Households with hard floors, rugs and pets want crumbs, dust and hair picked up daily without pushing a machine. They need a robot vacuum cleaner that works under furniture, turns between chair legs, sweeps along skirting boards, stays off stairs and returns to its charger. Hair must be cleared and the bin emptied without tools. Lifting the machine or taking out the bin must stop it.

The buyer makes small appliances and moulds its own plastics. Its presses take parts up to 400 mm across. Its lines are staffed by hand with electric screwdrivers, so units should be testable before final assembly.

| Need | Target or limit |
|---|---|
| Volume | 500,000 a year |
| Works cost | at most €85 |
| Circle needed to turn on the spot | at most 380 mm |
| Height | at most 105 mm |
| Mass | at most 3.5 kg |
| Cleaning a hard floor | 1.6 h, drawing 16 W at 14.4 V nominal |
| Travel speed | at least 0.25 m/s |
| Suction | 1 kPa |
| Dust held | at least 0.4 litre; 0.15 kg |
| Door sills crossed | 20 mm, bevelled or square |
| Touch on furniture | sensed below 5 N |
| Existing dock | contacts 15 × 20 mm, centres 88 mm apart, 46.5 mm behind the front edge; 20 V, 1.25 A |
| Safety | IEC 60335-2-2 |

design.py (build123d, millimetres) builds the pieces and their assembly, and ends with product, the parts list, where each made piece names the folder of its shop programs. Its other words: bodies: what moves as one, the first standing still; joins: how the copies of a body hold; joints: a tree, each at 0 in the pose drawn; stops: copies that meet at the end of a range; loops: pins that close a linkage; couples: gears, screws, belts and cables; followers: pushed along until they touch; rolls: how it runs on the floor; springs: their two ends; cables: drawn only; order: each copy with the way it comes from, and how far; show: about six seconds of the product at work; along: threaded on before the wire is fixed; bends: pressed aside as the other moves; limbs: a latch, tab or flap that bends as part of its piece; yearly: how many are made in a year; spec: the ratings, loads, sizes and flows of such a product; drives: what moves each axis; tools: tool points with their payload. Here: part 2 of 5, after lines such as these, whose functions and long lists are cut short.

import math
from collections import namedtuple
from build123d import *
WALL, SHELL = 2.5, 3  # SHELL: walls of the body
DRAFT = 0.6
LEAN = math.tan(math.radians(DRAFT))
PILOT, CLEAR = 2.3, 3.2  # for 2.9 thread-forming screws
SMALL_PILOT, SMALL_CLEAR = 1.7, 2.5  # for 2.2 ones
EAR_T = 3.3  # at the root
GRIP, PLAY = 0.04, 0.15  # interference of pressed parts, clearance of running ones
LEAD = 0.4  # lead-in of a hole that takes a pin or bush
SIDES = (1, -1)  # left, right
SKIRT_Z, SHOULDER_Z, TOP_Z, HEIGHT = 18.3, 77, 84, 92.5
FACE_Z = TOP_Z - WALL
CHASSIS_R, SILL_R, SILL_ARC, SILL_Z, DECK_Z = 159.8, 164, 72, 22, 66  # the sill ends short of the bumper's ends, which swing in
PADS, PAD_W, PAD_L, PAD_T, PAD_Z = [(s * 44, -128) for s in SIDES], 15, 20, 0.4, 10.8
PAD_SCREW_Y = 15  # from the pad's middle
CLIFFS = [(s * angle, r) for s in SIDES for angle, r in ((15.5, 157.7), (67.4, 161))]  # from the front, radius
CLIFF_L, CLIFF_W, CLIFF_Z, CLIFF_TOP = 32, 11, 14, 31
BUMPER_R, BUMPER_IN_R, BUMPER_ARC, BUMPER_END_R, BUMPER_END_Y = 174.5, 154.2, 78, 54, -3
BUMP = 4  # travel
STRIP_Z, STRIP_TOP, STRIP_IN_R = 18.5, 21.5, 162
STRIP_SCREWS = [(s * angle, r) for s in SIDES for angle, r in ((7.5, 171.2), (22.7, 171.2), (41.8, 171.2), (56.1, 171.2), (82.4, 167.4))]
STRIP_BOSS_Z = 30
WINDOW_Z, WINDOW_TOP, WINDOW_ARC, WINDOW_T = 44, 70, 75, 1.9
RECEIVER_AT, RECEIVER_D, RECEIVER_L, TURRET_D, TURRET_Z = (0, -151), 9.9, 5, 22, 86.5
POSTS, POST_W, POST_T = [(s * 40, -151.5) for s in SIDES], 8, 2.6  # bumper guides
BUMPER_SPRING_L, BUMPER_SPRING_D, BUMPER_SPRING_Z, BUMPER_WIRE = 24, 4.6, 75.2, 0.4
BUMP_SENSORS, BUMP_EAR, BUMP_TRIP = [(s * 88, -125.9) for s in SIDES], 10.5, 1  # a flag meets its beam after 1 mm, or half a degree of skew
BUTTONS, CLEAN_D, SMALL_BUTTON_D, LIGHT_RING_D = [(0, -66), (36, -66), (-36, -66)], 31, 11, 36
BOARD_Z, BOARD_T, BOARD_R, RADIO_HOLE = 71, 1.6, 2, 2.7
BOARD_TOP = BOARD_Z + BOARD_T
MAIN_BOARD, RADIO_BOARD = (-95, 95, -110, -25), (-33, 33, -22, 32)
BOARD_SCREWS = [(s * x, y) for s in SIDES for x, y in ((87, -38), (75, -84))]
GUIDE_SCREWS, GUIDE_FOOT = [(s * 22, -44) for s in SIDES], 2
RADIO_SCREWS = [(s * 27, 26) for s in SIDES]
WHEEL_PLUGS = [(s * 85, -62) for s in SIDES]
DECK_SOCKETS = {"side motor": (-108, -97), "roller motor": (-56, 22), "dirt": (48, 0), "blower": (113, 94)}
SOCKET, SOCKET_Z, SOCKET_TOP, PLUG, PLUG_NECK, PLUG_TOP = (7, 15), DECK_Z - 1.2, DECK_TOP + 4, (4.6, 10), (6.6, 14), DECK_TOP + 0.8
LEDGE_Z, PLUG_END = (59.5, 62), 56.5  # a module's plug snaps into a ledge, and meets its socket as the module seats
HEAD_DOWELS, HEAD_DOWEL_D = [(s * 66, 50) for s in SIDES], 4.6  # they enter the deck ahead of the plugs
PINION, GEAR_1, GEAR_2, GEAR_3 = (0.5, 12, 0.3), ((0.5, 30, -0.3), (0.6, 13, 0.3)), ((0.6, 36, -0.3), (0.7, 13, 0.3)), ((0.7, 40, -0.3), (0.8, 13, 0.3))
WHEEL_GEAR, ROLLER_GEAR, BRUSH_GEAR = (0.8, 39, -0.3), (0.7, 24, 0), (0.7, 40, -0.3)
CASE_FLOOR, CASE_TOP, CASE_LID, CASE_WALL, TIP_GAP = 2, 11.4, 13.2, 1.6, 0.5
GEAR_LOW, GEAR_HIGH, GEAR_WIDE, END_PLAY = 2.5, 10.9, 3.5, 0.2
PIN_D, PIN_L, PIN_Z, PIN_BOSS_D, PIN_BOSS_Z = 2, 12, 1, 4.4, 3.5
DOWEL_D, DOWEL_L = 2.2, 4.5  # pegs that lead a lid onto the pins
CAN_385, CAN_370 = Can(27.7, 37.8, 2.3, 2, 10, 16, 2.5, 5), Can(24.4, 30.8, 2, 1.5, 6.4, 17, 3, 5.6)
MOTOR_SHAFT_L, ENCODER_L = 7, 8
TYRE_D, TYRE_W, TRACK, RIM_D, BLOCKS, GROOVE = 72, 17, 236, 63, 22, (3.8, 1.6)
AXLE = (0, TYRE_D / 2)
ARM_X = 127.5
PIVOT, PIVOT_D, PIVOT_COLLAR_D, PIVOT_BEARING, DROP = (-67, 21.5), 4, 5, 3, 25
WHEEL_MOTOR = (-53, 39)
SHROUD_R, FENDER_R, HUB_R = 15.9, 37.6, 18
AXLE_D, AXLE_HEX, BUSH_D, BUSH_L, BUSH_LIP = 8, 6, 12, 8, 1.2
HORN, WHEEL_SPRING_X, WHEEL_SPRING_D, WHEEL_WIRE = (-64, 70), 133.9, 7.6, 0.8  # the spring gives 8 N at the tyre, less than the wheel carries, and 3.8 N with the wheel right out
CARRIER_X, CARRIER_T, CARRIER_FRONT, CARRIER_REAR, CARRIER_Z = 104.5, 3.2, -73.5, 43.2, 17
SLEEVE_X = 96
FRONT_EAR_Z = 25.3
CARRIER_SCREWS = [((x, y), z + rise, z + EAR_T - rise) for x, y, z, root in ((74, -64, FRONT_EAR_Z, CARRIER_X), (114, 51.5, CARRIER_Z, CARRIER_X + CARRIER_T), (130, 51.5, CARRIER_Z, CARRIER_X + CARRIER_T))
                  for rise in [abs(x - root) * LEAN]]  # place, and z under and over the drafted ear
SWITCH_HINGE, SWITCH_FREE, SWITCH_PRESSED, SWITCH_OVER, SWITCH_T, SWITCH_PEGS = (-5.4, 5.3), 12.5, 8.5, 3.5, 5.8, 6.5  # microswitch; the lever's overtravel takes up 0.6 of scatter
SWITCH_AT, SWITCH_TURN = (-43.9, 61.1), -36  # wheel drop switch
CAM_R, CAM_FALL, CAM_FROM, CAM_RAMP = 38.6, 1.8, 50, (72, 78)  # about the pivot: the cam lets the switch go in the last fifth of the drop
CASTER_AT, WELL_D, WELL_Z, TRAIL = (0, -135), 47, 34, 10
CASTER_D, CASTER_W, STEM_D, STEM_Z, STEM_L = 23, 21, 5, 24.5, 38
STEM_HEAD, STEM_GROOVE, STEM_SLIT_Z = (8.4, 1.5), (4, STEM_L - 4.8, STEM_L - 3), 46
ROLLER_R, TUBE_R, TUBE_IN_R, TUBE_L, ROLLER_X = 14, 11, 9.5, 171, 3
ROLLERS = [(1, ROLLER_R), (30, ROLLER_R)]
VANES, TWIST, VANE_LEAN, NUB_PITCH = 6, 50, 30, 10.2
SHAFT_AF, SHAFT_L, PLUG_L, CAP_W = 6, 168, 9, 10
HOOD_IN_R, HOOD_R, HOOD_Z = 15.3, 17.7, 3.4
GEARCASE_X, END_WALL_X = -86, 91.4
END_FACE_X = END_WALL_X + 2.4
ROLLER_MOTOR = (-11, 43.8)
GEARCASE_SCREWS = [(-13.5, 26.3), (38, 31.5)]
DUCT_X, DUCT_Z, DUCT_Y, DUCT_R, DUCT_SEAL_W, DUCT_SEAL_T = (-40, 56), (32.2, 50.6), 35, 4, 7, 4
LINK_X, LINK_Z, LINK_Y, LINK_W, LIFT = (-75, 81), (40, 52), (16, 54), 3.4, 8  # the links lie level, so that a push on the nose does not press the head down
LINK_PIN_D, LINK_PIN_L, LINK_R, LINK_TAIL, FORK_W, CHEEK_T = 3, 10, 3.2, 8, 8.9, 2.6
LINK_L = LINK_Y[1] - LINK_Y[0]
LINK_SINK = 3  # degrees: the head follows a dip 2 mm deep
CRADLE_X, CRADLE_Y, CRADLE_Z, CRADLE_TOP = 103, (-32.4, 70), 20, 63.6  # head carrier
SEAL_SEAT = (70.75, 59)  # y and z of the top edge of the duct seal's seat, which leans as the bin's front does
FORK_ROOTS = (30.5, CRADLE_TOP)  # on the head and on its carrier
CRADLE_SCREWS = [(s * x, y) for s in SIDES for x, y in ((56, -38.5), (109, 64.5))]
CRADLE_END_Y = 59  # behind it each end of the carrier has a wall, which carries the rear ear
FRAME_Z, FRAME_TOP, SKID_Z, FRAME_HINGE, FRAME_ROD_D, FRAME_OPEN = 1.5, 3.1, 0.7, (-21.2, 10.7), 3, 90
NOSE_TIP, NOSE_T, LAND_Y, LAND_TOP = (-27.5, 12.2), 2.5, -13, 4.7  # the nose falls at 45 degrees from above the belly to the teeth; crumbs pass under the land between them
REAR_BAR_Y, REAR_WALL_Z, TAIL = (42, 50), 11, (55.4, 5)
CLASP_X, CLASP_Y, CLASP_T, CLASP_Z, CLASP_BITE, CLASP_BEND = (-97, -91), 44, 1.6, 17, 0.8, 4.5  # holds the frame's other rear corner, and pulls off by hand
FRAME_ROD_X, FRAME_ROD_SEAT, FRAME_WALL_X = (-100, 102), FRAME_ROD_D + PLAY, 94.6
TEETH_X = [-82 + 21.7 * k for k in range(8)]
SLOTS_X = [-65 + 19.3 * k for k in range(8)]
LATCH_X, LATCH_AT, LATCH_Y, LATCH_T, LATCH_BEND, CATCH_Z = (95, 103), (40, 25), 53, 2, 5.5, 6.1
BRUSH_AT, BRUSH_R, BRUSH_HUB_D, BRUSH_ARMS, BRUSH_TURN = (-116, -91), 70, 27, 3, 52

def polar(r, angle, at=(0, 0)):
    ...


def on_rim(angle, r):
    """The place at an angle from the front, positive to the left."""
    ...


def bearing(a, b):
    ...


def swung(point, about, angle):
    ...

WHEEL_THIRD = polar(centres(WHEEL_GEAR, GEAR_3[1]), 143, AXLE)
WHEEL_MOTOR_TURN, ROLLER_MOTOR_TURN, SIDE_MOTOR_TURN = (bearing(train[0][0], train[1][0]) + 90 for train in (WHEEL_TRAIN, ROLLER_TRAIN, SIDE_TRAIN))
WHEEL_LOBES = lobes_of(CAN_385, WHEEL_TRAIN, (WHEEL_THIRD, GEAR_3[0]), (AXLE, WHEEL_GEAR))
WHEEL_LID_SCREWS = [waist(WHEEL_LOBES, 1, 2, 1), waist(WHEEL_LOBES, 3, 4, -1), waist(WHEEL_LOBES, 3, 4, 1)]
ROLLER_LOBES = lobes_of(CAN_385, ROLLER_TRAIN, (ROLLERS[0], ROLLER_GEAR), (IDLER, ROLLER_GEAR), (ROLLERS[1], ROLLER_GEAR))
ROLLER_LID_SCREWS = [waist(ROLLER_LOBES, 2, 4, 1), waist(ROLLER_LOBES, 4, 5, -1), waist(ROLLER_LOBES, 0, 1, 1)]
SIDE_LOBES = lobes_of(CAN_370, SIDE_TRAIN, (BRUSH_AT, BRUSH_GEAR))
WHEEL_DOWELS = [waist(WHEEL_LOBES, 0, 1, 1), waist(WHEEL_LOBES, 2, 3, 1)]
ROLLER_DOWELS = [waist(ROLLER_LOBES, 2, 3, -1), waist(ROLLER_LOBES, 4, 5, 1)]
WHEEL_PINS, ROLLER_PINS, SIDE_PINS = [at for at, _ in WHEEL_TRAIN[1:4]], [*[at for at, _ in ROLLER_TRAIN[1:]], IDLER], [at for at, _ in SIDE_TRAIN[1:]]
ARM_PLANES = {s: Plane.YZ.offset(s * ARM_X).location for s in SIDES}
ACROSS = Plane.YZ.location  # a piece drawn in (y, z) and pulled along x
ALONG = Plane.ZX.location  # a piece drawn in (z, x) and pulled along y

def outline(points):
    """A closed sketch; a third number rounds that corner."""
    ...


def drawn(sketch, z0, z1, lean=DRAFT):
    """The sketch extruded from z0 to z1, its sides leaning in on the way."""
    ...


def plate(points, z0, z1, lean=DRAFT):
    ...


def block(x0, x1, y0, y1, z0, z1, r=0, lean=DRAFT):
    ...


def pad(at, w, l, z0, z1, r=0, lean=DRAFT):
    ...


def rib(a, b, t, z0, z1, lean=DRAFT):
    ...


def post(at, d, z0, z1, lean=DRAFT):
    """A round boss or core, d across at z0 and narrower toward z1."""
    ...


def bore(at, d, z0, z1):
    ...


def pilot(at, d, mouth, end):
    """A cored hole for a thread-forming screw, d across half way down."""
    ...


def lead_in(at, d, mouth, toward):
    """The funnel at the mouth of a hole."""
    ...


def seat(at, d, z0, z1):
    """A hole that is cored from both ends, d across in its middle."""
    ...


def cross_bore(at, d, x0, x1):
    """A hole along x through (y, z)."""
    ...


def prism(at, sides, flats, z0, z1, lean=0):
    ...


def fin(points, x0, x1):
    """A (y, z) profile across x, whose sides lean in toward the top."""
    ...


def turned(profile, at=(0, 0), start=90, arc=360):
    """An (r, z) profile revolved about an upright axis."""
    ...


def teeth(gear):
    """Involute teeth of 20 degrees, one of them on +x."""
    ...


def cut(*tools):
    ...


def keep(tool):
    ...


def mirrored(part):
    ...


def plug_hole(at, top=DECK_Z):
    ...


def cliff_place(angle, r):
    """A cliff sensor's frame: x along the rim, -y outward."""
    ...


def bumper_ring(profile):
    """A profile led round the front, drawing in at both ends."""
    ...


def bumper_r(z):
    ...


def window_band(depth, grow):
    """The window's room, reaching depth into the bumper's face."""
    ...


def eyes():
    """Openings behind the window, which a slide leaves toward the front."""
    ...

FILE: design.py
def make_bumper():
    inner = BUMPER_R - SHELL
    within = bumper_ring([(150, STRIP_TOP), (BUMPER_R - 1, STRIP_TOP), (bumper_r(75) - 1, 75), (162.6, 80.8), (150, 80.8)])
    screws = [on_rim(*s) for s in STRIP_SCREWS]
    with BuildPart() as bumper:
        add(bumper_ring([(BUMPER_R, STRIP_TOP), (bumper_r(76), 76, 5), (163, 82, 30), (BUMPER_IN_R + 0.1, TOP_Z, 0.6), (BUMPER_IN_R, FACE_Z), (162.2, 79.6), (bumper_r(74.5) - SHELL, 74.5, 2.5), (inner, STRIP_TOP)]))
        cut(bore((0, 0), 2 * BUMPER_IN_R - 0.6, TOP_Z + 1, 70))
        cut(window_band(WINDOW_T, 0))
        cut(*eyes())
        add([(post(at, 5.2, STRIP_BOSS_Z, STRIP_TOP) if abs(at[1]) > 50 else post(at, 5.6, 81, STRIP_TOP)) & within for at in screws])
        add([rib(on_rim(angle, r), on_rim(angle, r + 6), 4.8, 81, STRIP_TOP) & within for angle, r in STRIP_SCREWS if abs(angle) > BUMPER_ARC])
        cut(*[pilot(at, SMALL_PILOT, STRIP_TOP, STRIP_TOP + 7) for at in screws])
        add([pad(at, POST_W + 0.1, POST_T + 0.1, 82.5, 72.8) for at in POSTS] + [block(x - 0.75, x + 0.75, y - 6.6, y - BUMP_TRIP, 81.5, 73) for x, y in BUMP_SENSORS])  # guides and sensor flags
        add(turned([(0, 80), (TURRET_D / 2 - 0.3, 80), (TURRET_D / 2, FACE_Z), (TURRET_D / 2 - 0.1, TURRET_Z, 1), (0, TURRET_Z)], RECEIVER_AT))
        cut(post(RECEIVER_AT, TURRET_D - 4.6, 76, TURRET_Z - 2.2), bore(RECEIVER_AT, 13, 80, TURRET_Z))
    return bumper.part


def make_bumper_window():
    with BuildPart() as window:
        add(window_band(WINDOW_T, -0.15))
        keep(post((0, 0), 2 * BUMPER_R, STRIP_TOP, 80))
    return window.part


def make_bumper_strip():
    screws = [on_rim(*s) for s in STRIP_SCREWS]
    with BuildPart() as strip:
        add(bumper_ring([(BUMPER_R - 25, STRIP_Z), (BUMPER_R - 0.05, STRIP_Z, 0.6), (BUMPER_R, STRIP_TOP), (BUMPER_R - 25, STRIP_TOP)]))
        cut(post((0, 0), 2 * STRIP_IN_R, STRIP_Z, STRIP_TOP), post((0, CASTER_AT[1] - BUMP), WELL_D + 5.2, STRIP_Z, STRIP_TOP))
        cut(post((BRUSH_AT[0], BRUSH_AT[1] - BUMP / 2), 2 * (SIDE_LOBES[3][1] + CASE_WALL + 2.5), STRIP_Z, STRIP_TOP))
        for angle, r in CLIFFS:  # room for the cliff sensors when the bumper is pushed in or skews
            along, across = BUMP * math.sin(math.radians(angle)), BUMP * math.cos(math.radians(angle))
            cut(pad((-along / 2, -across / 2 - 0.6), CLIFF_L + 3 + abs(along), CLIFF_W + 2.6 + across, STRIP_Z, STRIP_TOP, 2.5).moved(cliff_place(angle, r)))
        cut(*[bore(at, 4.5, STRIP_Z, STRIP_Z + 1.8) for at in screws], *[bore(at, SMALL_CLEAR, STRIP_Z, STRIP_TOP) for at in screws])
        cut(*[post(on_rim(s * 38, 168.5), 4.6, STRIP_Z, STRIP_Z + 0.8, 55) for s in SIDES])
    return strip.part


def make_receiver_lens():
    with BuildPart() as lens:
        add(turned([(0, HEIGHT), (8.9, HEIGHT, 1.5), (9, TURRET_Z), (6.45, TURRET_Z), (6.45, TURRET_Z - 3), (5, TURRET_Z - 3), (4.95, HEIGHT - 2), (2.5, HEIGHT - 2), (0, HEIGHT - 3.6)]))
    return lens.part


def make_light_guide():
    with BuildPart() as guide:
        add(post(BUTTONS[0], LIGHT_RING_D + 0.1, BOARD_TOP + 1.6, TOP_Z))
        add([rib(BUTTONS[0], at, 6, BOARD_TOP + 0.8, BOARD_TOP + 2.4, 0) - bore(BUTTONS[0], LIGHT_RING_D - 2, 0, 90) for at in GUIDE_SCREWS] + [bore(at, 7.4, BOARD_TOP, BOARD_TOP + GUIDE_FOOT) for at in GUIDE_SCREWS])
        cut(post(BUTTONS[0], CLEAN_D + 2.4, BOARD_TOP, FACE_Z - 0.2, 1.2), post(BUTTONS[0], CLEAN_D + 0.7, FACE_Z - 0.2, TOP_Z, 1.2))  # the step keeps the button in
        cut(*[bore(at, 7.4, BOARD_TOP + GUIDE_FOOT, TOP_Z) for at in GUIDE_SCREWS], *[bore(at, CLEAR, BOARD_TOP, TOP_Z) for at in GUIDE_SCREWS])
    return guide.part


def button(d):
    """A cap on the 2.4 square head of a tact switch, captive by its flange; its origin is on the board."""
    top = TOP_Z - BOARD_TOP
    with BuildPart() as cap:
        add(turned([(0, top), (d / 2 - 0.05, top, 0.5), (d / 2, top - 3), (d / 2 + 0.75, top - 3), (d / 2 + 0.75, top - 4.2), (d / 2 - 1.3, top - 4.2), (d / 2 - 1.4, top - 1.8), (0, top - 1.8)]))
        add(post((0, 0), 5.4, top - 1.8, 4.8))
        cut(prism((0, 0), 4, 2.4 - GRIP, 4.8, 7.3), post((0, 0), 1.8, 7.3, top - 1.8))
    return cap.part


def make_clean_button():
    return button(CLEAN_D)


def make_small_button():
    return button(SMALL_BUTTON_D)


def board(size, holes, small=()):
    with BuildPart() as laminate:
        add(block(*size, 0, BOARD_T, BOARD_R, 0))
        cut(*[bore(at, CLEAR, 0, BOARD_T) for at in holes], *[bore(at, RADIO_HOLE, 0, BOARD_T) for at in small])
    return laminate.part


def make_main_board():
    return board(MAIN_BOARD, BOARD_SCREWS + GUIDE_SCREWS)


def make_radio_board():
    return board(RADIO_BOARD, [], RADIO_SCREWS)


PAD_BEND_R, PAD_LIP, PAD_FOOT = 0.5, 3, 8.5


def make_charging_pad():
    """Its origin is the middle of the contact face."""
    y, t, r, high = PAD_L / 2, PAD_T, PAD_BEND_R, SILL_Z - PAD_Z
    with BuildPart() as contact:
        add(plate([(-y, PAD_LIP), (-y, 0, r + t), (y, 0, r + t), (y, high - t, r), (y + PAD_FOOT, high - t), (y + PAD_FOOT, high), (y - t, high, r + t), (y - t, t, r), (t - y, t, r), (t - y, PAD_LIP)], -PAD_W / 2, PAD_W / 2, 0).moved(ACROSS))
        cut(bore((0, PAD_SCREW_Y), SMALL_CLEAR, 0, high))
    return contact.part


# ---------------------------------------------------------------- gears and gear cases

def gear_disc(gear, z0, z1, hub_r, face):
    """A toothed wheel, recessed on one face (1 above, -1 below) between hub and rim."""
    root, z = gear[0] * (gear[1] / 2 - 1.25 + gear[2]), z1 if face > 0 else z0
    with BuildPart() as disc:
        add(drawn(teeth(gear), z0, z1, 0))
        if root - hub_r > 3.5:
            deep = z - face * (z1 - z0 - 1.9)
            cut(turned([(hub_r, z), (hub_r + 0.2, deep), (root - 1.8, deep), (root - 1.6, z)]))
    return disc.part


def shaft_seat(can, z0, z1):
    """A hole that grips a motor's shaft and its flat."""
    return bore((0, 0), can.shaft - GRIP, z0, z1) & block(-2, can.flat - (can.shaft + GRIP) / 2, -2, 2, z0, z1, lean=0)


def motor_pinion(can):
    low = GEAR_LOW - 0.2
    with BuildPart() as pinion:
        add(drawn(teeth(PINION), low, GEAR_LOW + GEAR_WIDE + 0.4, 0))
        cut(shaft_seat(can, 0, GEAR_HIGH), lead_in((0, 0), can.shaft - 0.2, low, GEAR_HIGH))
    return pinion.part


def make_pinion():
    return motor_pinion(CAN_385)


def make_side_pinion():
    return motor_pinion(CAN_370)


def pin_hole(end):
    """A gear's bearing, with room at one end for the boss in which the pin stands."""
    floor = end + math.copysign(PIN_BOSS_Z + END_PLAY - GEAR_LOW, GEAR_LOW + GEAR_WIDE - end)
    return bore((0, 0), PIN_D + PLAY, 0, CASE_TOP), bore((0, 0), PIN_BOSS_D + 0.4, end, floor), lead_in((0, 0), PIN_D + PLAY, floor, GEAR_LOW + GEAR_WIDE)


def cluster_gear(wheel, pinion, foot=GEAR_LOW):
    with BuildPart() as gear:
        add(gear_disc(wheel, GEAR_LOW, GEAR_LOW + GEAR_WIDE, 3.6, -1))
        add(drawn(teeth(pinion), GEAR_LOW + GEAR_WIDE, GEAR_HIGH, 0))
        cut(*pin_hole(foot))
    return gear.part


def make_first_gear():
    return cluster_gear(*GEAR_1)


def make_second_gear():
    return cluster_gear(*GEAR_2, GEAR_HIGH)


def make_third_gear():
    return cluster_gear(*GEAR_3)


def motor_screws(can, at, turn):
    return [polar(s * can.pitch / 2, turn, at) for s in SIDES]


def motor_seat(can, at, turn, z0, z1):
    return [bore(at, can.boss + 0.1, z0, z1), *[bore(screw_at, can.thread + 0.3, z0, z1) for screw_at in motor_screws(can, at, turn)]]


def case_walls(lobes, pins, screws, dowels, can, motor_turn):
    """Adds floor, walls, pin seats, lid bosses and motor seat of a gear case to the part in hand."""
    outer = [(at, 2 * (r + CASE_WALL)) for at, r in lobes] + [(at, 5.6) for at in screws + dowels]
    add([post(at, d, 0, CASE_TOP) for at, d in outer])
    cut(*[post(at, 2 * r + 0.2, CASE_TOP, CASE_FLOOR) for at, r in lobes])
    add([bore(at, PIN_BOSS_D, CASE_FLOOR, PIN_BOSS_Z) for at in pins])
    cut(*[bore(at, PIN_D - GRIP / 2, PIN_Z, CASE_TOP) for at in pins], *[lead_in(at, PIN_D, PIN_BOSS_Z, 0) for at in pins], *[pilot(at, SMALL_PILOT, CASE_TOP, CASE_FLOOR) for at in screws])
    cut(*[post(at, DOWEL_D + 0.1, CASE_TOP, CASE_TOP - DOWEL_L - 1) for at in dowels], *[lead_in(at, DOWEL_D, CASE_TOP, 0) for at in dowels])
    cut(*motor_seat(can, lobes[0][0], motor_turn, 0, CASE_FLOOR))


def case_lid(lobes, pins, screws, dowels):
    """Adds the lid of a gear case, with its pin seats, its pegs and a post that keeps the pinion on its shaft, to the part in hand."""
    mouth, point = GEAR_HIGH + END_PLAY, CASE_TOP - DOWEL_L + 1
    add([bore(at, 2 * (r + CASE_WALL) - 0.2, CASE_TOP, CASE_LID) for at, r in lobes] + [bore(at, 5.4, CASE_TOP, CASE_LID) for at in screws + dowels])
    add([bore(at, PIN_BOSS_D, mouth, CASE_LID + 1) for at in pins] + [post(lobes[0][0], 3.2, CASE_TOP, MOTOR_SHAFT_L + 0.5)])
    add([turned([(0, CASE_TOP), (DOWEL_D / 2, CASE_TOP), (DOWEL_D / 2 - 0.04, point), (DOWEL_D / 2 - 0.5, point - 1), (0, point - 1)], at) for at in dowels])
    cut(*[bore(at, PIN_D + 0.05, mouth, PIN_Z + PIN_L + 0.1) for at in pins], *[lead_in(at, PIN_D, mouth, CASE_LID) for at in pins], *[bore(at, SMALL_CLEAR, CASE_TOP, CASE_LID) for at in screws])


# ---------------------------------------------------------------- wheel module: drawn in (y, z), outboard from the arm's inner face

WHEEL_IN, WHEEL_OUT = TRACK / 2 - TYRE_W / 2 - ARM_X, TRACK / 2 + TYRE_W / 2 - ARM_X
BUSH_Z = CASE_FLOOR - BUSH_LIP - BUSH_L  # the bush lies between a lip of its seat and the wheel's hub
HEX_Z = (BUSH_Z - 0.1, -13.5)
PIVOT_BOSS, SHROUD_L = 8.5, 28.5
WHEEL_SPRING_Y, LUG_W, LUG_T = (HORN[0] + 4.4, CARRIER_REAR - 1.4), 3.6, 1.6  # the spring's hooks hang in an eye at each end
LUG_Z = WHEEL_SPRING_X - ARM_X - LUG_T / 2


def spring_eye(end, root):
    way, z = math.copysign(1, end - root), LUG_Z
    tip = end + way * 2.2
    with BuildPart() as eye:
        add(plate([(root, HORN[1] - LUG_W / 2), (tip, HORN[1] - LUG_W / 2, 1.6), (tip, HORN[1] + LUG_W / 2, 1.6), (root, HORN[1] + LUG_W / 2)], z, z + LUG_T, 0))
        cut(bore((end - way * 0.15, HORN[1]), 1.4, z, z + LUG_T))
    return eye.part


def drop_cam(start=CAM_FROM, grow=0):
    """The lobe on the motor's shroud, which keeps the drop switch pressed."""
    top, foot = CAM_RAMP
    with BuildSketch() as lobe:
        with BuildLine():
            ThreePointArc(*[polar(CAM_R, a, PIVOT) for a in (start, (start + top) / 2, top)])
            Polyline(polar(CAM_R, top, PIVOT), polar(CAM_R - CAM_FALL, foot, PIVOT), polar(SHROUD_R - 4, 135, WHEEL_MOTOR), polar(CAM_R - 10, start, PIVOT), polar(CAM_R, start, PIVOT))
        make_face()
        if grow:
            offset(amount=grow, kind=Kind.INTERSECTION)
    return lobe.sketch


def make_left_wheel_arm():
    with BuildPart() as arm:
        add(turned([(0, 0), (FENDER_R + 1.8, 0), (FENDER_R + 1.8, CASE_FLOOR), (0, CASE_FLOOR)], AXLE, -10, 187))
        add(turned([(FENDER_R, 0), (FENDER_R + 0.2, WHEEL_IN - 0.4), (FENDER_R + 1.6, WHEEL_IN - 0.4), (FENDER_R + 1.8, 0)], AXLE, -10, 187))
        cut(block(FENDER_R - 3, FENDER_R + 3, 20, polar(FENDER_R, -9.5, AXLE)[1], WHEEL_IN - 1, 0))  # draft on the fender's end
        add([bore(WHEEL_MOTOR, 2 * SHROUD_R, 0, CASE_FLOOR), post(WHEEL_MOTOR, 2 * SHROUD_R, 0, -SHROUD_L), drawn(drop_cam(), 0, -SHROUD_L), post(AXLE, BUSH_D + 4.4, 0, BUSH_Z)])
        add(plate([(HORN[0] - 4, 45), (-25, 45), (-25, 62), (HORN[0] + 2.6, HORN[1] - 3, 1), (HORN[0] + 2.6, HORN[1] + 3, 1), (HORN[0] - 4, HORN[1] + 3, 1)], 0, CASE_FLOOR, 0))
        add([rib(PIVOT, WHEEL_MOTOR, 8.6, 0, CASE_FLOOR, 0), post(PIVOT, 9, 0, PIVOT_BOSS), rib(PIVOT, WHEEL_MOTOR, 2.4, CASE_FLOOR, PIVOT_BOSS - 1)])
        add([pad((HORN[0] + 0.6, HORN[1]), 4, LUG_W + 0.4, CASE_FLOOR, LUG_Z + LUG_T), rib((HORN[0], HORN[1] - 1), polar(2, 105, WHEEL_DOWELS[0]), 2, CASE_FLOOR, 6), spring_eye(WHEEL_SPRING_Y[0], HORN[0])])
        cut(post(WHEEL_MOTOR, CAN_385.d + 1, -SHROUD_L, 0), drawn(drop_cam(grow=-1.8), -SHROUD_L, 0))
        case_walls(WHEEL_LOBES, WHEEL_PINS, WHEEL_LID_SCREWS, WHEEL_DOWELS, CAN_385, WHEEL_MOTOR_TURN)
        cut(bore(AXLE, BUSH_D - 2 * GRIP, BUSH_Z, BUSH_Z + BUSH_L), *[post(polar(BUSH_D / 2 - 1.2, a, AXLE), 3.8, BUSH_Z, BUSH_Z + BUSH_L - 0.3) for a in range(10, 360, 36)])  # ten straight ribs grip the bush
        cut(bore(PIVOT, PIVOT_D - 2 * GRIP, 0, PIVOT_BOSS), *[post(polar(1.1, a, PIVOT), 2.1, 0, PIVOT_BOSS) for a in range(0, 360, 72)])  # and five the pivot pin
        cut(bore(AXLE, AXLE_D + 0.6, 0, CASE_FLOOR), lead_in(AXLE, BUSH_D, BUSH_Z, 0), lead_in(PIVOT, PIVOT_D, 0, PIVOT_BOSS))
    return arm.part


def make_right_wheel_arm():
    return mirrored(make_left_wheel_arm())


def make_left_arm_lid():
    with BuildPart() as lid:
        case_lid(WHEEL_LOBES, WHEEL_PINS, WHEEL_LID_SCREWS, WHEEL_DOWELS)
        add(turned([(0, CASE_LID), (HUB_R - 0.5, CASE_LID), (HUB_R - 1.5, 16.2, 1), (0, 17.2)], AXLE))
        cut(turned([(6, CASE_TOP), (6.2, 15), (HUB_R - 3.4, 14.4), (HUB_R - 2.6, CASE_TOP)], AXLE) - post(WHEEL_THIRD, 7, CASE_LID + 3, CASE_TOP))
        cut(bore(AXLE, AXLE_D + 0.2, CASE_TOP, 15), lead_in(AXLE, AXLE_D + 0.2, CASE_TOP, 15), *[post(at, 4.8, 18, CASE_LID) for at in WHEEL_LID_SCREWS[1:]])
    return lid.part


def make_right_arm_lid():
    return mirrored(make_left_arm_lid())


def make_wheel_gear():
    """The last gear, in one with the axle, which ends in a hexagon."""
    low = GEAR_LOW + GEAR_WIDE + 0.5
    with BuildPart() as gear:
        add(gear_disc(WHEEL_GEAR, low, GEAR_HIGH, 5, 1))
        add([post((0, 0), 11, low, CASE_FLOOR + END_PLAY), post((0, 0), AXLE_D - 0.1, CASE_FLOOR + END_PLAY, HEX_Z[0]), post((0, 0), AXLE_D, GEAR_HIGH, 14.8), prism((0, 0), 6, AXLE_HEX, *HEX_Z, DRAFT)])
        cut(post((0, 0), 4.6, 14.8, -3), pilot((0, 0), PILOT, HEX_Z[1], -3))
    return gear.part


def make_wheel():
    r = RIM_D / 2
    with BuildPart() as wheel:
        add(turned([(0, WHEEL_IN), (r - 0.2, WHEEL_IN), (r, WHEEL_OUT), (r - 2.3, WHEEL_OUT), (r - 2.5, WHEEL_IN + 2.4), (0, WHEEL_IN + 2.4)]))
        add(post((0, 0), 11, WHEEL_IN + 2.4, HEX_Z[0] - 0.1))
        add([rib(polar(5, a), polar(r - 1.5, a), 1.6, WHEEL_IN + 2.4, -8) for a in range(0, 360, 45)])
        cut(prism((0, 0), 6, AXLE_HEX + PLAY, *HEX_Z, DRAFT), bore((0, 0), CLEAR, WHEEL_IN, 0), bore((0, 0), 6.4, WHEEL_IN, WHEEL_IN + 2.6))
    return wheel.part


def make_tyre():
    r, outer, middle = RIM_D / 2, TYRE_D / 2, (WHEEL_IN + WHEEL_OUT) / 2
    wide, deep = GROOVE
    with BuildPart() as tyre:
        add(turned([(r - 0.2, WHEEL_IN), (outer - 0.1, WHEEL_IN, 0.8), (outer, middle), (outer - 0.1, WHEEL_OUT, 0.8), (r, WHEEL_OUT)]))
        grooves = [block(outer - deep, outer + 2, -wide / 2, wide / 2, edge, middle) for edge in (WHEEL_IN, WHEEL_OUT)]
        cut(*[grooves[k % 2].moved(Rot(0, 0, 180 * k / BLOCKS)) for k in range(2 * BLOCKS)])
    return tyre.part


def make_left_wheel_carrier():
    x0, x1 = CARRIER_X - ARM_X, CARRIER_X + CARRIER_T - ARM_X
    reach, way = math.dist(PIVOT, WHEEL_MOTOR), bearing(PIVOT, WHEEL_MOTOR)
    sleeve, (plug_x, plug_y) = SLEEVE_X - ARM_X, WHEEL_PLUGS[0]
    with BuildPart() as carrier:
        add(plate([(CARRIER_FRONT, CARRIER_Z), (-47, CARRIER_Z), (-43, 13.2), (CARRIER_REAR + CARRIER_T, 13.2), (CARRIER_REAR + CARRIER_T, DECK_Z), (CARRIER_FRONT, DECK_Z)], x0, x1, 0))
        add([post(PIVOT, 9, x1, -0.2), post(PIVOT, 9, x0, sleeve)])
        add([block(CARRIER_FRONT, CARRIER_FRONT + 2.8, CARRIER_Z, DECK_Z, x0, 69 - ARM_X), block(CARRIER_FRONT, CARRIER_FRONT + 3.4, CARRIER_Z, DECK_Z, x1, -1)])
        add(block(CARRIER_FRONT + 1, -30, DECK_Z - 2.4, DECK_Z, x1, -12) & plate([(-80, x1), (-31, x1), (-46, -11), (-80, -11)], -70, 0, 0).moved(Rot(90, 0, 0)))  # top flange, tapering off
        add(block(CARRIER_FRONT + 1, -59, FRONT_EAR_Z, FRONT_EAR_Z + EAR_T, x0, 69 - ARM_X))
        add([block(CARRIER_REAR, CARRIER_REAR + CARRIER_T, 13.2, DECK_Z, x1, 10), block(CARRIER_REAR + 1, 56.5, CARRIER_Z, CARRIER_Z + EAR_T, x1, 8)])
        add([*[block(CARRIER_REAR + 0.3, CARRIER_REAR + 2.1, DECK_Z - 1, 73.5, LUG_Z, z) for z in (-18, 8.6)], spring_eye(WHEEL_SPRING_Y[1], CARRIER_REAR + 1)])
        with BuildSketch(mode=Mode.PRIVATE) as slot:  # the slot's ends stop the arm, on the shroud round its motor
            SlotArc(Edge.make_three_point_arc(*[polar(reach, way - a, PIVOT) for a in (1.3, DROP / 2, DROP - 1.3)]), 2 * (SHROUD_R + x1 * LEAN + 0.53))
        cut(drawn(slot.sketch, x1, 79.5 - ARM_X), drawn(drop_cam(CAM_FROM - DROP, 0.4), x1, x0), post(AXLE, 24, x1, x0))
        add([bore(polar(s * SWITCH_PEGS / 2, SWITCH_TURN, SWITCH_AT), 2 + GRIP, x0 - SWITCH_T, x0) for s in SIDES])
        add(block(CARRIER_FRONT + 1, plug_y + 9, *LEDGE_Z, x0, plug_x - 6 - ARM_X))  # carries the module's plug
        cut(plug_hole(WHEEL_PLUGS[0]).moved(ARM_PLANES[1].inverse()))
        cut(bore(PIVOT, PIVOT_COLLAR_D + PLAY, sleeve, sleeve + PIVOT_BEARING + LEAD), post(PIVOT, PIVOT_COLLAR_D + PLAY, sleeve + PIVOT_BEARING + LEAD, -PIVOT_BEARING - 0.2), bore(PIVOT, PIVOT_D + PLAY, sleeve, 0))  # a straight bearing at each end
        cut(lead_in(PIVOT, PIVOT_COLLAR_D, sleeve, 0))
        cut(*[bore(at, CLEAR, under - 1, over + 1).moved(ARM_PLANES[1].inverse()) for at, under, over in CARRIER_SCREWS])
    return carrier.part


def make_right_wheel_carrier():
    return mirrored(make_left_wheel_carrier())


PIVOT_PIN_L, PIVOT_HEAD = ARM_X + PIVOT_BOSS - SLEEVE_X, (7, 1.6)

def make_pivot_pin():
    d, high = PIVOT_HEAD
    with BuildPart() as pin:
        add(turned([(0, -high), (d / 2, -high, 0.4), (d / 2, 0), (PIVOT_COLLAR_D / 2, 0), (PIVOT_COLLAR_D / 2, PIVOT_BEARING), (PIVOT_D / 2, PIVOT_BEARING + 1),
                    (PIVOT_D / 2, PIVOT_PIN_L - 0.5), (PIVOT_D / 2 - 0.3, PIVOT_PIN_L), (0, PIVOT_PIN_L)]))
    return pin.part


def coil(outer, wire, length):
    with BuildPart() as spring:
        add(bore((0, 0), outer, 0, length))
        cut(bore((0, 0), outer - 2 * wire, 0, length))
    return spring.part


def make_wheel_spring():
    return coil(WHEEL_SPRING_D, WHEEL_WIRE, WHEEL_SPRING_Y[1] - WHEEL_SPRING_Y[0])


def make_bumper_spring():
    return coil(BUMPER_SPRING_D, BUMPER_WIRE, BUMPER_SPRING_L)


# ---------------------------------------------------------------- caster: drawn about its swivel

def make_caster_fork():
    half, axle = CASTER_W / 2 + 0.4, (TRAIL, CASTER_D / 2)
    with BuildPart() as fork:
        add(turned([(0, 4.5), (15, 4.5, 9), (22.4, 20, 14), (22.6, WELL_Z - 0.6), (0, WELL_Z - 0.6)]))  # under a knock the rim bears on the well's roof
        with BuildPart(mode=Mode.SUBTRACT):  # hollow from above, round the roller's pocket and the stem's boss
            add(turned([(0, 6.5), (13.7, 6.5, 7), (20.4, 20.5, 12), (20.9, WELL_Z), (0, WELL_Z)]))
            cut(block(-half - 2.1, half + 2.1, -7, 30, 4, STEM_Z + 2), block(-25, 25, TRAIL - 2.6, TRAIL + 2.6, 4, axle[1] + 2.6), block(-25, 25, TRAIL - 6.3, 30, 4, axle[1] - 0.6))
        add(post((0, 0), 9.4, STEM_Z + 2, WELL_Z - 0.1))
        cut(block(-half - 0.2, half + 0.2, -5, 30, 4, STEM_Z, 2))
        cut(pad((0, TRAIL), 29.6, 9, 4, axle[1] - 2.4, 1), pad((0, TRAIL), 25.4, 1.6, 4, axle[1]))  # notches beside the roller, in which the axle shows
        cut(bore((0, 0), STEM_D - GRIP, STEM_Z, WELL_Z), lead_in((0, 0), STEM_D, STEM_Z, WELL_Z), cross_bore(axle, 3 - GRIP, -25, 25))  # the stem is fast in the fork, and swivels in the chassis
    return fork.part


def make_caster_roller():
    r, half = CASTER_D / 2, CASTER_W / 2
    with BuildPart() as roller:
        with BuildSketch(Plane.XZ):
            with BuildLine():
                ThreePointArc((r - 1.8, -half), (r, 0), (r - 1.8, half))
                Polyline((r - 1.8, half), (0, half), (0, -half), (r - 1.8, -half))
            make_face()
        revolve(axis=Axis.Z)
        cut(*[turned([(3.4, s * half), (3.6, s * 1.1), (r - 3.6, s * 1.1), (r - 3.3, s * half)]) for s in SIDES], seat((0, 0), 3 + PLAY, -half, half))
    return roller.part


def make_caster_stem():
    r, (d, high), (neck, z0, z1) = STEM_D / 2, STEM_HEAD, STEM_GROOVE
    with BuildPart() as stem:
        add(turned([(0, -high), (d / 2, -high, 0.4), (d / 2, 0), (r, 0), (r, z0), (neck / 2, z0), (neck / 2, z1), (r, z1), (r, STEM_L - 2), (r - 0.7, STEM_L), (0, STEM_L)]))
    return stem.part


# ---------------------------------------------------------------- cleaning head

def hood(r, z0, x0, x1):
    """The arch over both rollers."""
    (front, z), (rear, _) = ROLLERS
    flare = (z + r - z0) * LEAN
    return plate([(front - r - flare, z0), (rear + r + flare, z0), (rear + r, z + r, r - 0.2), (front - r, z + r, r - 0.2)], x0, x1, 0).moved(ACROSS)


def link_fork(x, y, z0, z1):
    return [pad((x + s * (FORK_W - CHEEK_T) / 2, y), CHEEK_T, 9.2, z0, z1) for s in SIDES]


def link_pins(end):
    """(x of the fork's outer face, (y, z)) of the pins at the head's end (0) or the carrier's end (1) of the links."""
    return [(x + math.copysign(FORK_W / 2 - abs(z - FORK_ROOTS[end]) * LEAN, x), (LINK_Y[end], z)) for x in LINK_X for z in LINK_Z]


def link_pin_holes(end, reach=0.1):
    """Each with its lead-in, and the room outside it."""
    r, mouth = (LINK_PIN_D - GRIP) / 2, LINK_PIN_D / 2 + LEAD
    return [turned([(radius, x + math.copysign(1, x) * out) for radius, out in ((0, -LINK_PIN_L), (r, -LINK_PIN_L), (r, -0.6), (mouth, -0.05), (mouth, reach), (0, reach))], at).moved(ACROSS) for x, at in link_pins(end)]


def on_nose(z):
    return NOSE_TIP[0] + NOSE_TIP[1] - z, z


def frame_stop():
    """The pad on which the tip of the open frame's nose rests."""
    y, z = swung(NOSE_TIP, FRAME_HINGE, -FRAME_OPEN)
    return [(y, z - 1.7), (y + 4, z - 1.7), (y + 4, z + 1.3), (y, z + 1.3)]


def duct_section(grow, y0, y1, lean=DRAFT):
    return block(DUCT_Z[0] - grow, DUCT_Z[1] + grow, DUCT_X[0] - grow, DUCT_X[1] + grow, y0, y1, DUCT_R + grow, lean).moved(ALONG)


HINGE_LUGS = [(GEARCASE_X + 1, GEARCASE_X + 6.6), (84.2, 89.8)]
HINGE_EARS = [(HINGE_LUGS[0][0] - 5.5, HINGE_LUGS[0][0] - 0.3), (HINGE_LUGS[1][1] + 0.3, FRAME_WALL_X + 0.2)]
DUCT_SLOPE = [(3.6, 31), (22, DUCT_Z[1] + 2.4)]


def make_roller_housing():
    (front, z), (rear, _) = ROLLERS
    (y0, z0), (y1, z1) = DUCT_SLOPE
    hinge_y, hinge_z = FRAME_HINGE
    with BuildPart() as housing:
        add(hood(HOOD_R, HOOD_Z, GEARCASE_X, END_FACE_X) & block(-100, END_FACE_X, -50, 80, HOOD_Z, 40))
        with BuildPart():  # the duct, which leans back from between the rollers
            add(block(DUCT_X[0] - 2.6, DUCT_X[1] + 2.6, 0, DUCT_Y, 29.5, z1))
            keep(plate([(y0 - 2, z0 - 2.4), (y1, z1), (40, z1), (40, z0 - 2.4)], -60, 70, 0).moved(ACROSS))
        add([cheek for x in LINK_X for cheek in link_fork(x, LINK_Y[0], FORK_ROOTS[0], CRADLE_TOP - LIFT)])
        add([block(GEARCASE_X - 1, GEARCASE_X + 9, y - 3, y + 3, z - 8, z + 2.9) & block(GEARCASE_X, 0, -30, 60, 0, 60, lean=0) for y, z in GEARCASE_SCREWS])
        add([fin([(hinge_y - 3.25, hinge_z - 3.2, 3), (-16, hinge_z - 3.2), (-16, hinge_z + 3.2), (hinge_y - 3.2, hinge_z + 3.2, 3)], *xs) for xs in HINGE_LUGS])
        add(fin(frame_stop(), HINGE_EARS[1][0], END_FACE_X - 0.3))
        add(pad(LATCH_AT, 5.2, 5.2, END_FACE_X - 1, LATCH_X[1] - 3.6).moved(ACROSS))
        cut(hood(HOOD_IN_R, HOOD_Z - 1, GEARCASE_X - 1, END_FACE_X) & block(-100, END_WALL_X + 0.22, -50, 80, HOOD_Z - 1, 40))
        with BuildPart(mode=Mode.SUBTRACT):
            add(block(*DUCT_X, y0 + 3, 24, 25, DUCT_Z[1]))
            keep(plate([(y0 - 2, z0 - 6.1), (y1 + 1.2, DUCT_Z[1] + 0.7), (40, DUCT_Z[1] + 0.7), (40, z0 - 6.1)], -60, 70, 0).moved(ACROSS))
        cut(duct_section(0, DUCT_Y + 1, 23))
        cut(block(END_WALL_X - 0.5, END_FACE_X + 1, front - HOOD_R - 2, rear + HOOD_IN_R - 1, HOOD_Z - 1, z - CAP_W / 2))
        cut(*[block(END_WALL_X - 1, END_FACE_X + 1, y - CAP_W / 2 - 0.2, y + CAP_W / 2 + 0.2, HOOD_Z, z + CAP_W / 2) for y, _ in ROLLERS])
        cut(block(-100, 100, -20, LAND_Y + 0.3, HOOD_Z - 1, LAND_TOP + 0.3))
        cut(*link_pin_holes(0), cross_bore(FRAME_HINGE, FRAME_ROD_SEAT, *FRAME_ROD_X))
        cut(*[cross_bore(at, PILOT, GEARCASE_X, GEARCASE_X + 8.1) for at in GEARCASE_SCREWS], cross_bore(LATCH_AT, SMALL_PILOT, END_FACE_X - 0.6, LATCH_X[1]))
    return housing.part


def make_roller_gear_case():
    ledge = CLASP_Y - 0.4
    with BuildPart() as case:
        add(hood(HOOD_R, HOOD_Z, 0, CASE_FLOOR).moved(ACROSS.inverse()))
        add([bore(at, 7, 0, CASE_FLOOR) for at in GEARCASE_SCREWS] + [bore(ROLLER_MOTOR, CAN_385.d, 0, CASE_FLOOR)])
        case_walls(ROLLER_LOBES, ROLLER_PINS, ROLLER_LID_SCREWS, ROLLER_DOWELS, CAN_385, ROLLER_MOTOR_TURN)
        add([bore(at, JOURNAL_D + 2.4, CASE_FLOOR, GEAR_LOW - END_PLAY) for at in ROLLERS])
        cut(*[bore(at, JOURNAL_D + 0.2, 0, GEAR_LOW) for at in ROLLERS], *[bore(at, CLEAR, 0, CASE_FLOOR) for at in GEARCASE_SCREWS])
        add([plate(frame_stop(), 0, 4.4), plate([(39.8, CLASP_Z - 4), (ledge - 1.4, CLASP_Z - 4), (ledge, CLASP_Z - 1.4), (ledge, CLASP_Z), (ledge - 1.2, CLASP_Z + 1), (39.6, CLASP_Z + 1)], 0, CASE_TOP)])
        keep(block(-40, 60, HOOD_Z, 70, 0, 20))
        cut(block(-20, LAND_Y + 0.3, 0, LAND_TOP + 0.3, 0, CASE_FLOOR, lean=0))
    return mirrored(case.part)


def make_roller_gear_lid():
    with BuildPart() as lid:
        case_lid(ROLLER_LOBES, ROLLER_PINS, ROLLER_LID_SCREWS, ROLLER_DOWELS)
        add([bore(at, 5.6, CASE_LID, CASE_LID + 0.9) for at in ROLLERS])
        cut(*[bore(at, 3.2, CASE_TOP, STUB_Z + END_PLAY) for at in ROLLERS], *[lead_in(at, 3, CASE_TOP, CASE_LID) for at in ROLLERS])
        keep(block(-40, 60, HOOD_Z, 70, -1, 20, lean=0))
    return mirrored(lid.part)


ROLLER_GEAR_TOP = GEAR_HIGH - GEAR_WIDE - 0.5
DRIVE_PEGS = [(6, 8.8), (4, 7.4)]  # sides, and across the socket's flats: hexagon in front, square behind
JOURNAL_D, STUB_Z, SOCKET_L, PEG_DRIVE, PEG_POINT, PEG_PLAY = 13, 12.8, 5, 3.4, 1.1, 0.4  # PEG_DRIVE: the full-size length in the socket
ROLLER_TILT = 7  # as a roller is put in


def roller_gear(sides, flats):
    with BuildPart() as gear:
        add([drawn(teeth(ROLLER_GEAR), GEAR_LOW, ROLLER_GEAR_TOP, 0), bore((0, 0), JOURNAL_D, 0, GEAR_LOW), post((0, 0), 3.1, ROLLER_GEAR_TOP, STUB_Z)])
        cut(prism((0, 0), sides, flats, 0, SOCKET_L, DRAFT))
    return gear.part


def make_front_roller_gear():
    return roller_gear(*DRIVE_PEGS[0])


def make_rear_roller_gear():
    return roller_gear(*DRIVE_PEGS[1])


def make_idler_gear():
    with BuildPart() as gear:
        add([gear_disc(ROLLER_GEAR, GEAR_LOW, ROLLER_GEAR_TOP, 3.6, -1), bore((0, 0), 3.5, ROLLER_GEAR_TOP, GEAR_HIGH)])
        cut(*pin_hole(GEAR_LOW))
    return gear.part


def make_roller_tube():
    """Drawn along z from its middle, where the chevrons point."""
    half = TUBE_L / 2
    lean = math.degrees((ROLLER_R - TUBE_R) * math.tan(math.radians(VANE_LEAN)) / ROLLER_R)
    section = outline([polar(TUBE_R - 0.5, 6), polar(ROLLER_R, 2 - lean), polar(ROLLER_R, -2.5 - lean), polar(TUBE_R - 0.5, -3.5)]).face()
    vane = Solid.extrude_linear_with_rotation(section, (0, 0, 0), (0, 0, half), TWIST)
    slant = math.degrees(math.atan(TUBE_R * math.radians(TWIST) / half))
    nub = block(TUBE_R - 0.5, TUBE_R + 1.1, -0.5, 0.5, -2.7, 2.7, lean=0).moved(Rot(-slant, 0, 0))
    nubs = [nub.moved(Pos(0, 0, z) * Rot(0, 0, row + TWIST * z / half)) for row, first in ((17, 0.5), (35, 0.9)) for k in range(8) for z in [(first + k) * NUB_PITCH]]
    with BuildPart() as tube:
        add(bore((0, 0), 2 * TUBE_R, -half, half))
        with PolarLocations(0, VANES):
            add([shape for one in (vane, *nubs) for shape in (one, one.mirror(Plane.XY))])
        cut(bore((0, 0), 2 * TUBE_IN_R, -half, half))
    return tube.part


def roller_end():
    """Adds what both ends of a roller share: flange outside the tube at z > 0, plug with ribs that bite into the tube, and the hexagon for the shaft."""
    add(turned([(0, 1.2), (TUBE_R - 0.6, 1.2), (TUBE_R - 0.6, 0), (TUBE_IN_R + 0.2, 0), (TUBE_IN_R + 0.08, -PLUG_L + 0.6), (TUBE_IN_R - 0.5, -PLUG_L), (TUBE_IN_R - 1.6, -PLUG_L), (TUBE_IN_R - 1.7, -0.8), (5.2, -0.8), (5.1, -PLUG_L), (0, -PLUG_L)]))
    add([post(polar(TUBE_IN_R, a), 1.2, 0, 1.5 - PLUG_L, 2) for a in range(15, 360, 30)])
    cut(prism((0, 0), 6, SHAFT_AF - 2 * GRIP, (SHAFT_L - TUBE_L) / 2, -PLUG_L, -DRAFT))


def drive_end(sides, flats):
    full, tip = ROLLER_X - TUBE_L / 2 - GEARCASE_X + PEG_DRIVE, flats - PEG_PLAY - 2 * PEG_DRIVE * LEAN
    with BuildPart() as end:
        roller_end()
        add([prism((0, 0), sides, tip, full, 1.2, -DRAFT), prism((0, 0), sides, tip, full, full + PEG_POINT, 25)])  # drafted as its socket is; its play lets the roller tilt out
        cut(post((0, 0), 3.6, full + PEG_POINT, 0.6))
    return end.part


def make_hexagon_drive_end():
    return drive_end(*DRIVE_PEGS[0])


def make_square_drive_end():
    return drive_end(*DRIVE_PEGS[1])


def make_idle_end():
    with BuildPart() as end:
        roller_end()
        add(post((0, 0), 4.85, 1.2, 8.4))
        cut(post((0, 0), 1.8, 8.4, 3))
    return end.part


def make_roller_cap():
    """The bearing of a roller's idle end; its origin is on the inside of the housing's end wall."""
    with BuildPart() as cap:
        add([bore((0, 0), 14, -1.4, 0), pad((0, 0), CAP_W, CAP_W, 0, 7.4, 1.5)])
        cut(post((0, 0), 5.1, -1.4, 5.8))
    return cap.part


def make_roller_shaft():
    with BuildPart() as shaft:
        add(prism((0, 0), 6, SHAFT_AF, -SHAFT_L / 2, SHAFT_L / 2))
    return shaft.part


CORE_L = 62


def make_roller_core():
    with BuildPart() as core:
        add(bore((0, 0), 2 * TUBE_IN_R, 0, CORE_L))
        cut(bore((0, 0), SHAFT_AF, 0, CORE_L))  # stretched over the hexagon
    return core.part


def make_roller_frame():
    (hinge_y, hinge_z), (tip_y, tip_z), (bar_y, wall_y), (tail_y, tail_z) = FRAME_HINGE, NOSE_TIP, REAR_BAR_Y, TAIL
    right, left, t = HINGE_EARS[0][0], HINGE_EARS[1][1], FRAME_TOP - FRAME_Z
    skids = [(-100, -94, -15, 47), (93.5, 102.5, -5, 45)]
    with BuildPart() as frame:
        add(plate([(-93, -19), (left, -19), (left, -7.5), (103.6, -7.5, 1.5), (103.6, 47), (left, 47), (left, wall_y), (-88, wall_y), (-88, 48), (-100.6, 48, 1), (-100.6, -17.5, 1), (-93, -17.5)], FRAME_Z, FRAME_TOP, 0))
        cut(plate([(-83, -20), (90, -20), (90, 11), (80, 11, 3), (80, 20.4, 3), (90, 20.4), (90, bar_y), (-83, bar_y), (-83, 20.4), (-77.5, 20.4, 2), (-77.5, 11, 2), (-83, 11)], FRAME_Z, FRAME_TOP, 0))
        add(plate([NOSE_TIP, on_nose(FRAME_TOP), (LAND_Y, FRAME_TOP), (LAND_Y, LAND_TOP), (on_nose(LAND_TOP)[0] + NOSE_T, LAND_TOP), (tip_y + NOSE_T, tip_z)], right, left, 0).moved(ACROSS))
        add([plate([(12, FRAME_Z), (15.7, SKID_Z + 0.1), (19.4, FRAME_Z)], *xs, 0).moved(ACROSS) for xs in ((-86, -78.5), (81.2, 92))])  # keels of the tongues between the rollers
        add([plate([on_nose(FRAME_TOP), on_nose(SKID_Z), (-11, SKID_Z), (-9.4, FRAME_Z + 0.4), (-9.4, FRAME_TOP)], x - 3.5, x + 3.5, 0).moved(ACROSS) for x in TEETH_X])
        for x0, x1, y0, y1 in skids:
            add(block(x0, x1, y0, y1, FRAME_Z, SKID_Z, 1, 40))
            with BuildPart(mode=Mode.SUBTRACT):  # slanted ribbing
                add([rib((x0 - 1, y), (x1 + 1, y - math.copysign(x1 - x0 + 2, x0)), 1.1, 0.6, 1.1, 0) for y in range(y0 - 12, y1 + 12, 3)])
                keep(block(x0 + 1, x1 - 1, y0 + 1.5, y1 - 1.5, 0, 2, lean=0))
        add([plate([(hinge_y + 3.5, LAND_TOP - 0.5), (hinge_y + 3.3, hinge_z + 3.3, 3), (hinge_y - 3.2, hinge_z + 3.3, 1.5), (tip_y + NOSE_T, tip_z), on_nose(tip_z - 1)], *xs, 0).moved(ACROSS) for xs in HINGE_EARS])
        add(block(END_WALL_X + 0.2, FRAME_WALL_X, -20, bar_y, FRAME_TOP, ROLLERS[0][1] - CAP_W / 2 - 0.05))  # closes the end wall and holds the caps up
        cut(plate([on_nose(20), on_nose(0), (-40, 0)], -110, 110, 0).moved(ACROSS), plate([(-8, FRAME_TOP - 0.1), (-5.5, FRAME_Z - 1), (-8, FRAME_Z - 1)], left, 110, 0).moved(ACROSS))
        cut(*[block(x0 - 0.3, x1 + 0.3, -30, LAND_Y, hinge_z - 3.6, 20, lean=-DRAFT) for x0, x1 in HINGE_LUGS], cross_bore(FRAME_HINGE, FRAME_ROD_SEAT, *FRAME_ROD_X))

        # rear bar: a wall behind the hood, and a slotted tail that rises
        add([block(-88, LATCH_X[0] - 2, wall_y - 1.4, wall_y, FRAME_TOP, REAR_WALL_Z), plate([(wall_y, FRAME_Z), TAIL, (tail_y, tail_z + t + 0.3), (wall_y - 0.5, FRAME_TOP)], -82, 88, 0).moved(ACROSS)])
        cut(*[block(x - 2.6, x + 2.6, wall_y + 0.4, tail_y - 1.2, 0, REAR_WALL_Z) for x in SLOTS_X])
        add([block(*LATCH_X, 44.6, 47, FRAME_TOP, CATCH_Z + 1), block(*LATCH_X, 44.7, LATCH_Y - 1.2, CATCH_Z, CATCH_Z + 2, lean=0)])
        barb = CLASP_Y - 0.4 - CLASP_BITE
        add(fin([(CLASP_Y, FRAME_TOP), (CLASP_Y + CLASP_T + 0.2, FRAME_TOP), (CLASP_Y + CLASP_T, CLASP_Z + 4), (CLASP_Y + 0.2, CLASP_Z + 4), (barb, CLASP_Z + 1.3), (barb, CLASP_Z + 0.7), (CLASP_Y, CLASP_Z - 0.3)], *CLASP_X))
    return frame.part


def make_frame_rod():
    with BuildPart() as rod:
        add(bore((0, 0), FRAME_ROD_D, *FRAME_ROD_X))
    return rod.part


def make_frame_latch():
    """Drawn in (y, z), along x. The arm bends back from its top."""
    y, z = LATCH_AT
    arm = LATCH_Y + LATCH_T
    with BuildPart() as latch:
        add(plate([(y - 4.6, z - 4.6, 1), (y + 4.6, z - 4.6, 1), (y + 4.6, 28.2), (LATCH_Y, 28.2, 1), (LATCH_Y, CATCH_Z - 0.05), (LATCH_Y - 2.4, CATCH_Z - 0.05), (LATCH_Y - 2.4, CATCH_Z - 0.8),
                   (LATCH_Y - 0.4, 2.6), (58, 2.6), (58, 4.4), (arm, 4.4), (arm, 30.4, 2), (y - 4.6, 30.4, 1)], LATCH_X[1] - 1.6, LATCH_X[0]))
        cut(pad(LATCH_AT, 5.3, 5.3, LATCH_X[0], LATCH_X[1] - 3.6), bore(LATCH_AT, SMALL_CLEAR, *LATCH_X))
    return latch.part


def make_head_link():
    with BuildPart() as link:
        add(block(-LINK_R, LINK_L + LINK_TAIL + 1, -LINK_R, LINK_R, -LINK_W / 2, LINK_W / 2, LINK_R - 0.2))
        cut(*[bore((x, 0), LINK_PIN_D + PLAY, -LINK_W, LINK_W) for x in (0, LINK_L)], block(5, LINK_L - 5, -1.5, 1.5, LINK_W / 2, 0, 1.4))
        cut(*[lead_in((x, 0), LINK_PIN_D, s * LINK_W / 2, 0) for x in (0, LINK_L) for s in SIDES])
    return link.part


def make_head_carrier():
    y0, y1 = CRADLE_Y
    tail = swung((LINK_Y[1] + LINK_TAIL - 3, LINK_Z[1] + LINK_R), (LINK_Y[1], LINK_Z[1]), LINK_SINK)
    plugs = [DECK_SOCKETS[name] for name in ("roller motor", "dirt")]
    with BuildPart() as carrier:
        add(block(-CRADLE_X, CRADLE_X, y0, y1, CRADLE_Z, DECK_Z))
        add(block(DUCT_X[0] - DUCT_SEAL_W - 1, DUCT_X[1] + DUCT_SEAL_W + 1, y1 - 2, *SEAL_SEAT, CRADLE_Z))
        with BuildPart(mode=Mode.SUBTRACT):  # the head's room, round the end walls
            add(block(-120, 120, y0 + WALL, y1 - WALL, CRADLE_Z, CRADLE_TOP))
            cut(*[block(*sorted((s * (CRADLE_X - SHELL), s * 120)), CRADLE_END_Y, y1, CRADLE_TOP, CRADLE_Z) for s in SIDES])
        add([block(x - 5, x + 5, y - 4.5, y0 + 1.5, CRADLE_Z, CRADLE_Z + WALL, lean=0) if y < 0 else block(*sorted((math.copysign(CRADLE_X - 1, x), x + math.copysign(5, x))), y - 4.5, y1 - 0.3, CRADLE_Z, CRADLE_Z + WALL, lean=0) for x, y in CRADLE_SCREWS])
        add([cheek for x in LINK_X for cheek in link_fork(x, LINK_Y[1], FORK_ROOTS[1], LINK_Z[0] - 4)])
        add([block(x - 3, x + 3, tail[0] - 1.5, tail[0] + 0.2, CRADLE_TOP, tail[1] + 0.03) for x in LINK_X])  # the upper links' tails stop the head's fall
        add([rib((x, y0 + 1), (x, -4), 1.8, CRADLE_TOP, 46) for x in (0, 70)] + [rib((x, y1 - 1), (x, 58), 1.8, CRADLE_TOP, 30) for x in (-56, 68)])
        add([pad(at, SOCKET[0] + 7.6, SOCKET[1] + 7.6, CRADLE_TOP, LEDGE_Z[0], 3) for at in plugs])
        add([turned([(0, DECK_Z), (HEAD_DOWEL_D / 2, DECK_Z), (HEAD_DOWEL_D / 2 - 0.1, DECK_Z + 6), (0.8, DECK_Z + 9), (0, DECK_Z + 9)], at) for at in HEAD_DOWELS])
        cut(*[pad(at, SOCKET[0] + 3.2, SOCKET[1] + 3.2, DECK_Z, LEDGE_Z[1], 1) for at in plugs], *[plug_hole(at) for at in plugs], *[post(at, 1.8, CRADLE_TOP, DECK_Z + 2) for at in HEAD_DOWELS])
        cut(block(-120, -34, y0 + 5, 8, DECK_Z + 1, CRADLE_TOP - 1, 2, 0))
        cut(duct_section(0, y1 + 1, y1 - 4, 0), *[pad((s * CRADLE_X, y0), 10, 8, CRADLE_Z, 54) for s in SIDES])
        cut(*[bore(at, CLEAR, CRADLE_Z, CRADLE_Z + WALL) for at in CRADLE_SCREWS], *link_pin_holes(1))
    return carrier.part


def make_duct_boot():
    """Drawn along z, which lies along the robot. It plugs into the head up to a shoulder, and its thin lip, drawn free, bends against the carrier's rear wall and slides over it."""
    tip, wide, flare, reach = CRADLE_Y[1] - WALL + 0.3, 4.4, 45, 3.4  # the head comes 0.85 nearer as it lifts
    as_wall = Pos(0, tip, CRADLE_Z) * Rot(DRAFT, 0, 0) * Pos(0, -tip, -CRADLE_Z)

    def lip(less, y0, y1, lean):
        grow = wide - less
        return block(DUCT_Z[0] - LIFT - 1.6 + less, DUCT_Z[1] + grow, DUCT_X[0] - grow, DUCT_X[1] + grow, y0, y1, DUCT_R + grow, lean).moved(as_wall * ALONG)

    with BuildPart() as boot:
        add([duct_section(1.5, tip - reach - 0.6, DUCT_Y - 0.4, 0.8), duct_section(0.3, DUCT_Y, DUCT_Y - 6, 0.8), lip(0, tip, tip - 0.55, 0), lip(0, tip - 0.55, tip - reach - 1, flare)])
        cut(lip(0.32, tip, tip - reach, flare), duct_section(-0.9, tip, DUCT_Y - 7, 0.8))
    with BuildPart() as upright:
        add(boot.part.moved(ALONG.inverse()))
    return upright.part


def make_duct_seal():
    """Foam round the carrier's window, which the bin presses on; drawn about the window's middle."""
    high, wide = DUCT_Z[1] - DUCT_Z[0], DUCT_X[1] - DUCT_X[0]
    with BuildPart() as seal:
        add(pad((0, 0), high + 2 * DUCT_SEAL_W, wide + 2 * DUCT_SEAL_W, 0, DUCT_SEAL_T, DUCT_R + DUCT_SEAL_W, 0))
        cut(pad((0, 0), high, wide, 0, DUCT_SEAL_T, DUCT_R, 0))
    return seal.part
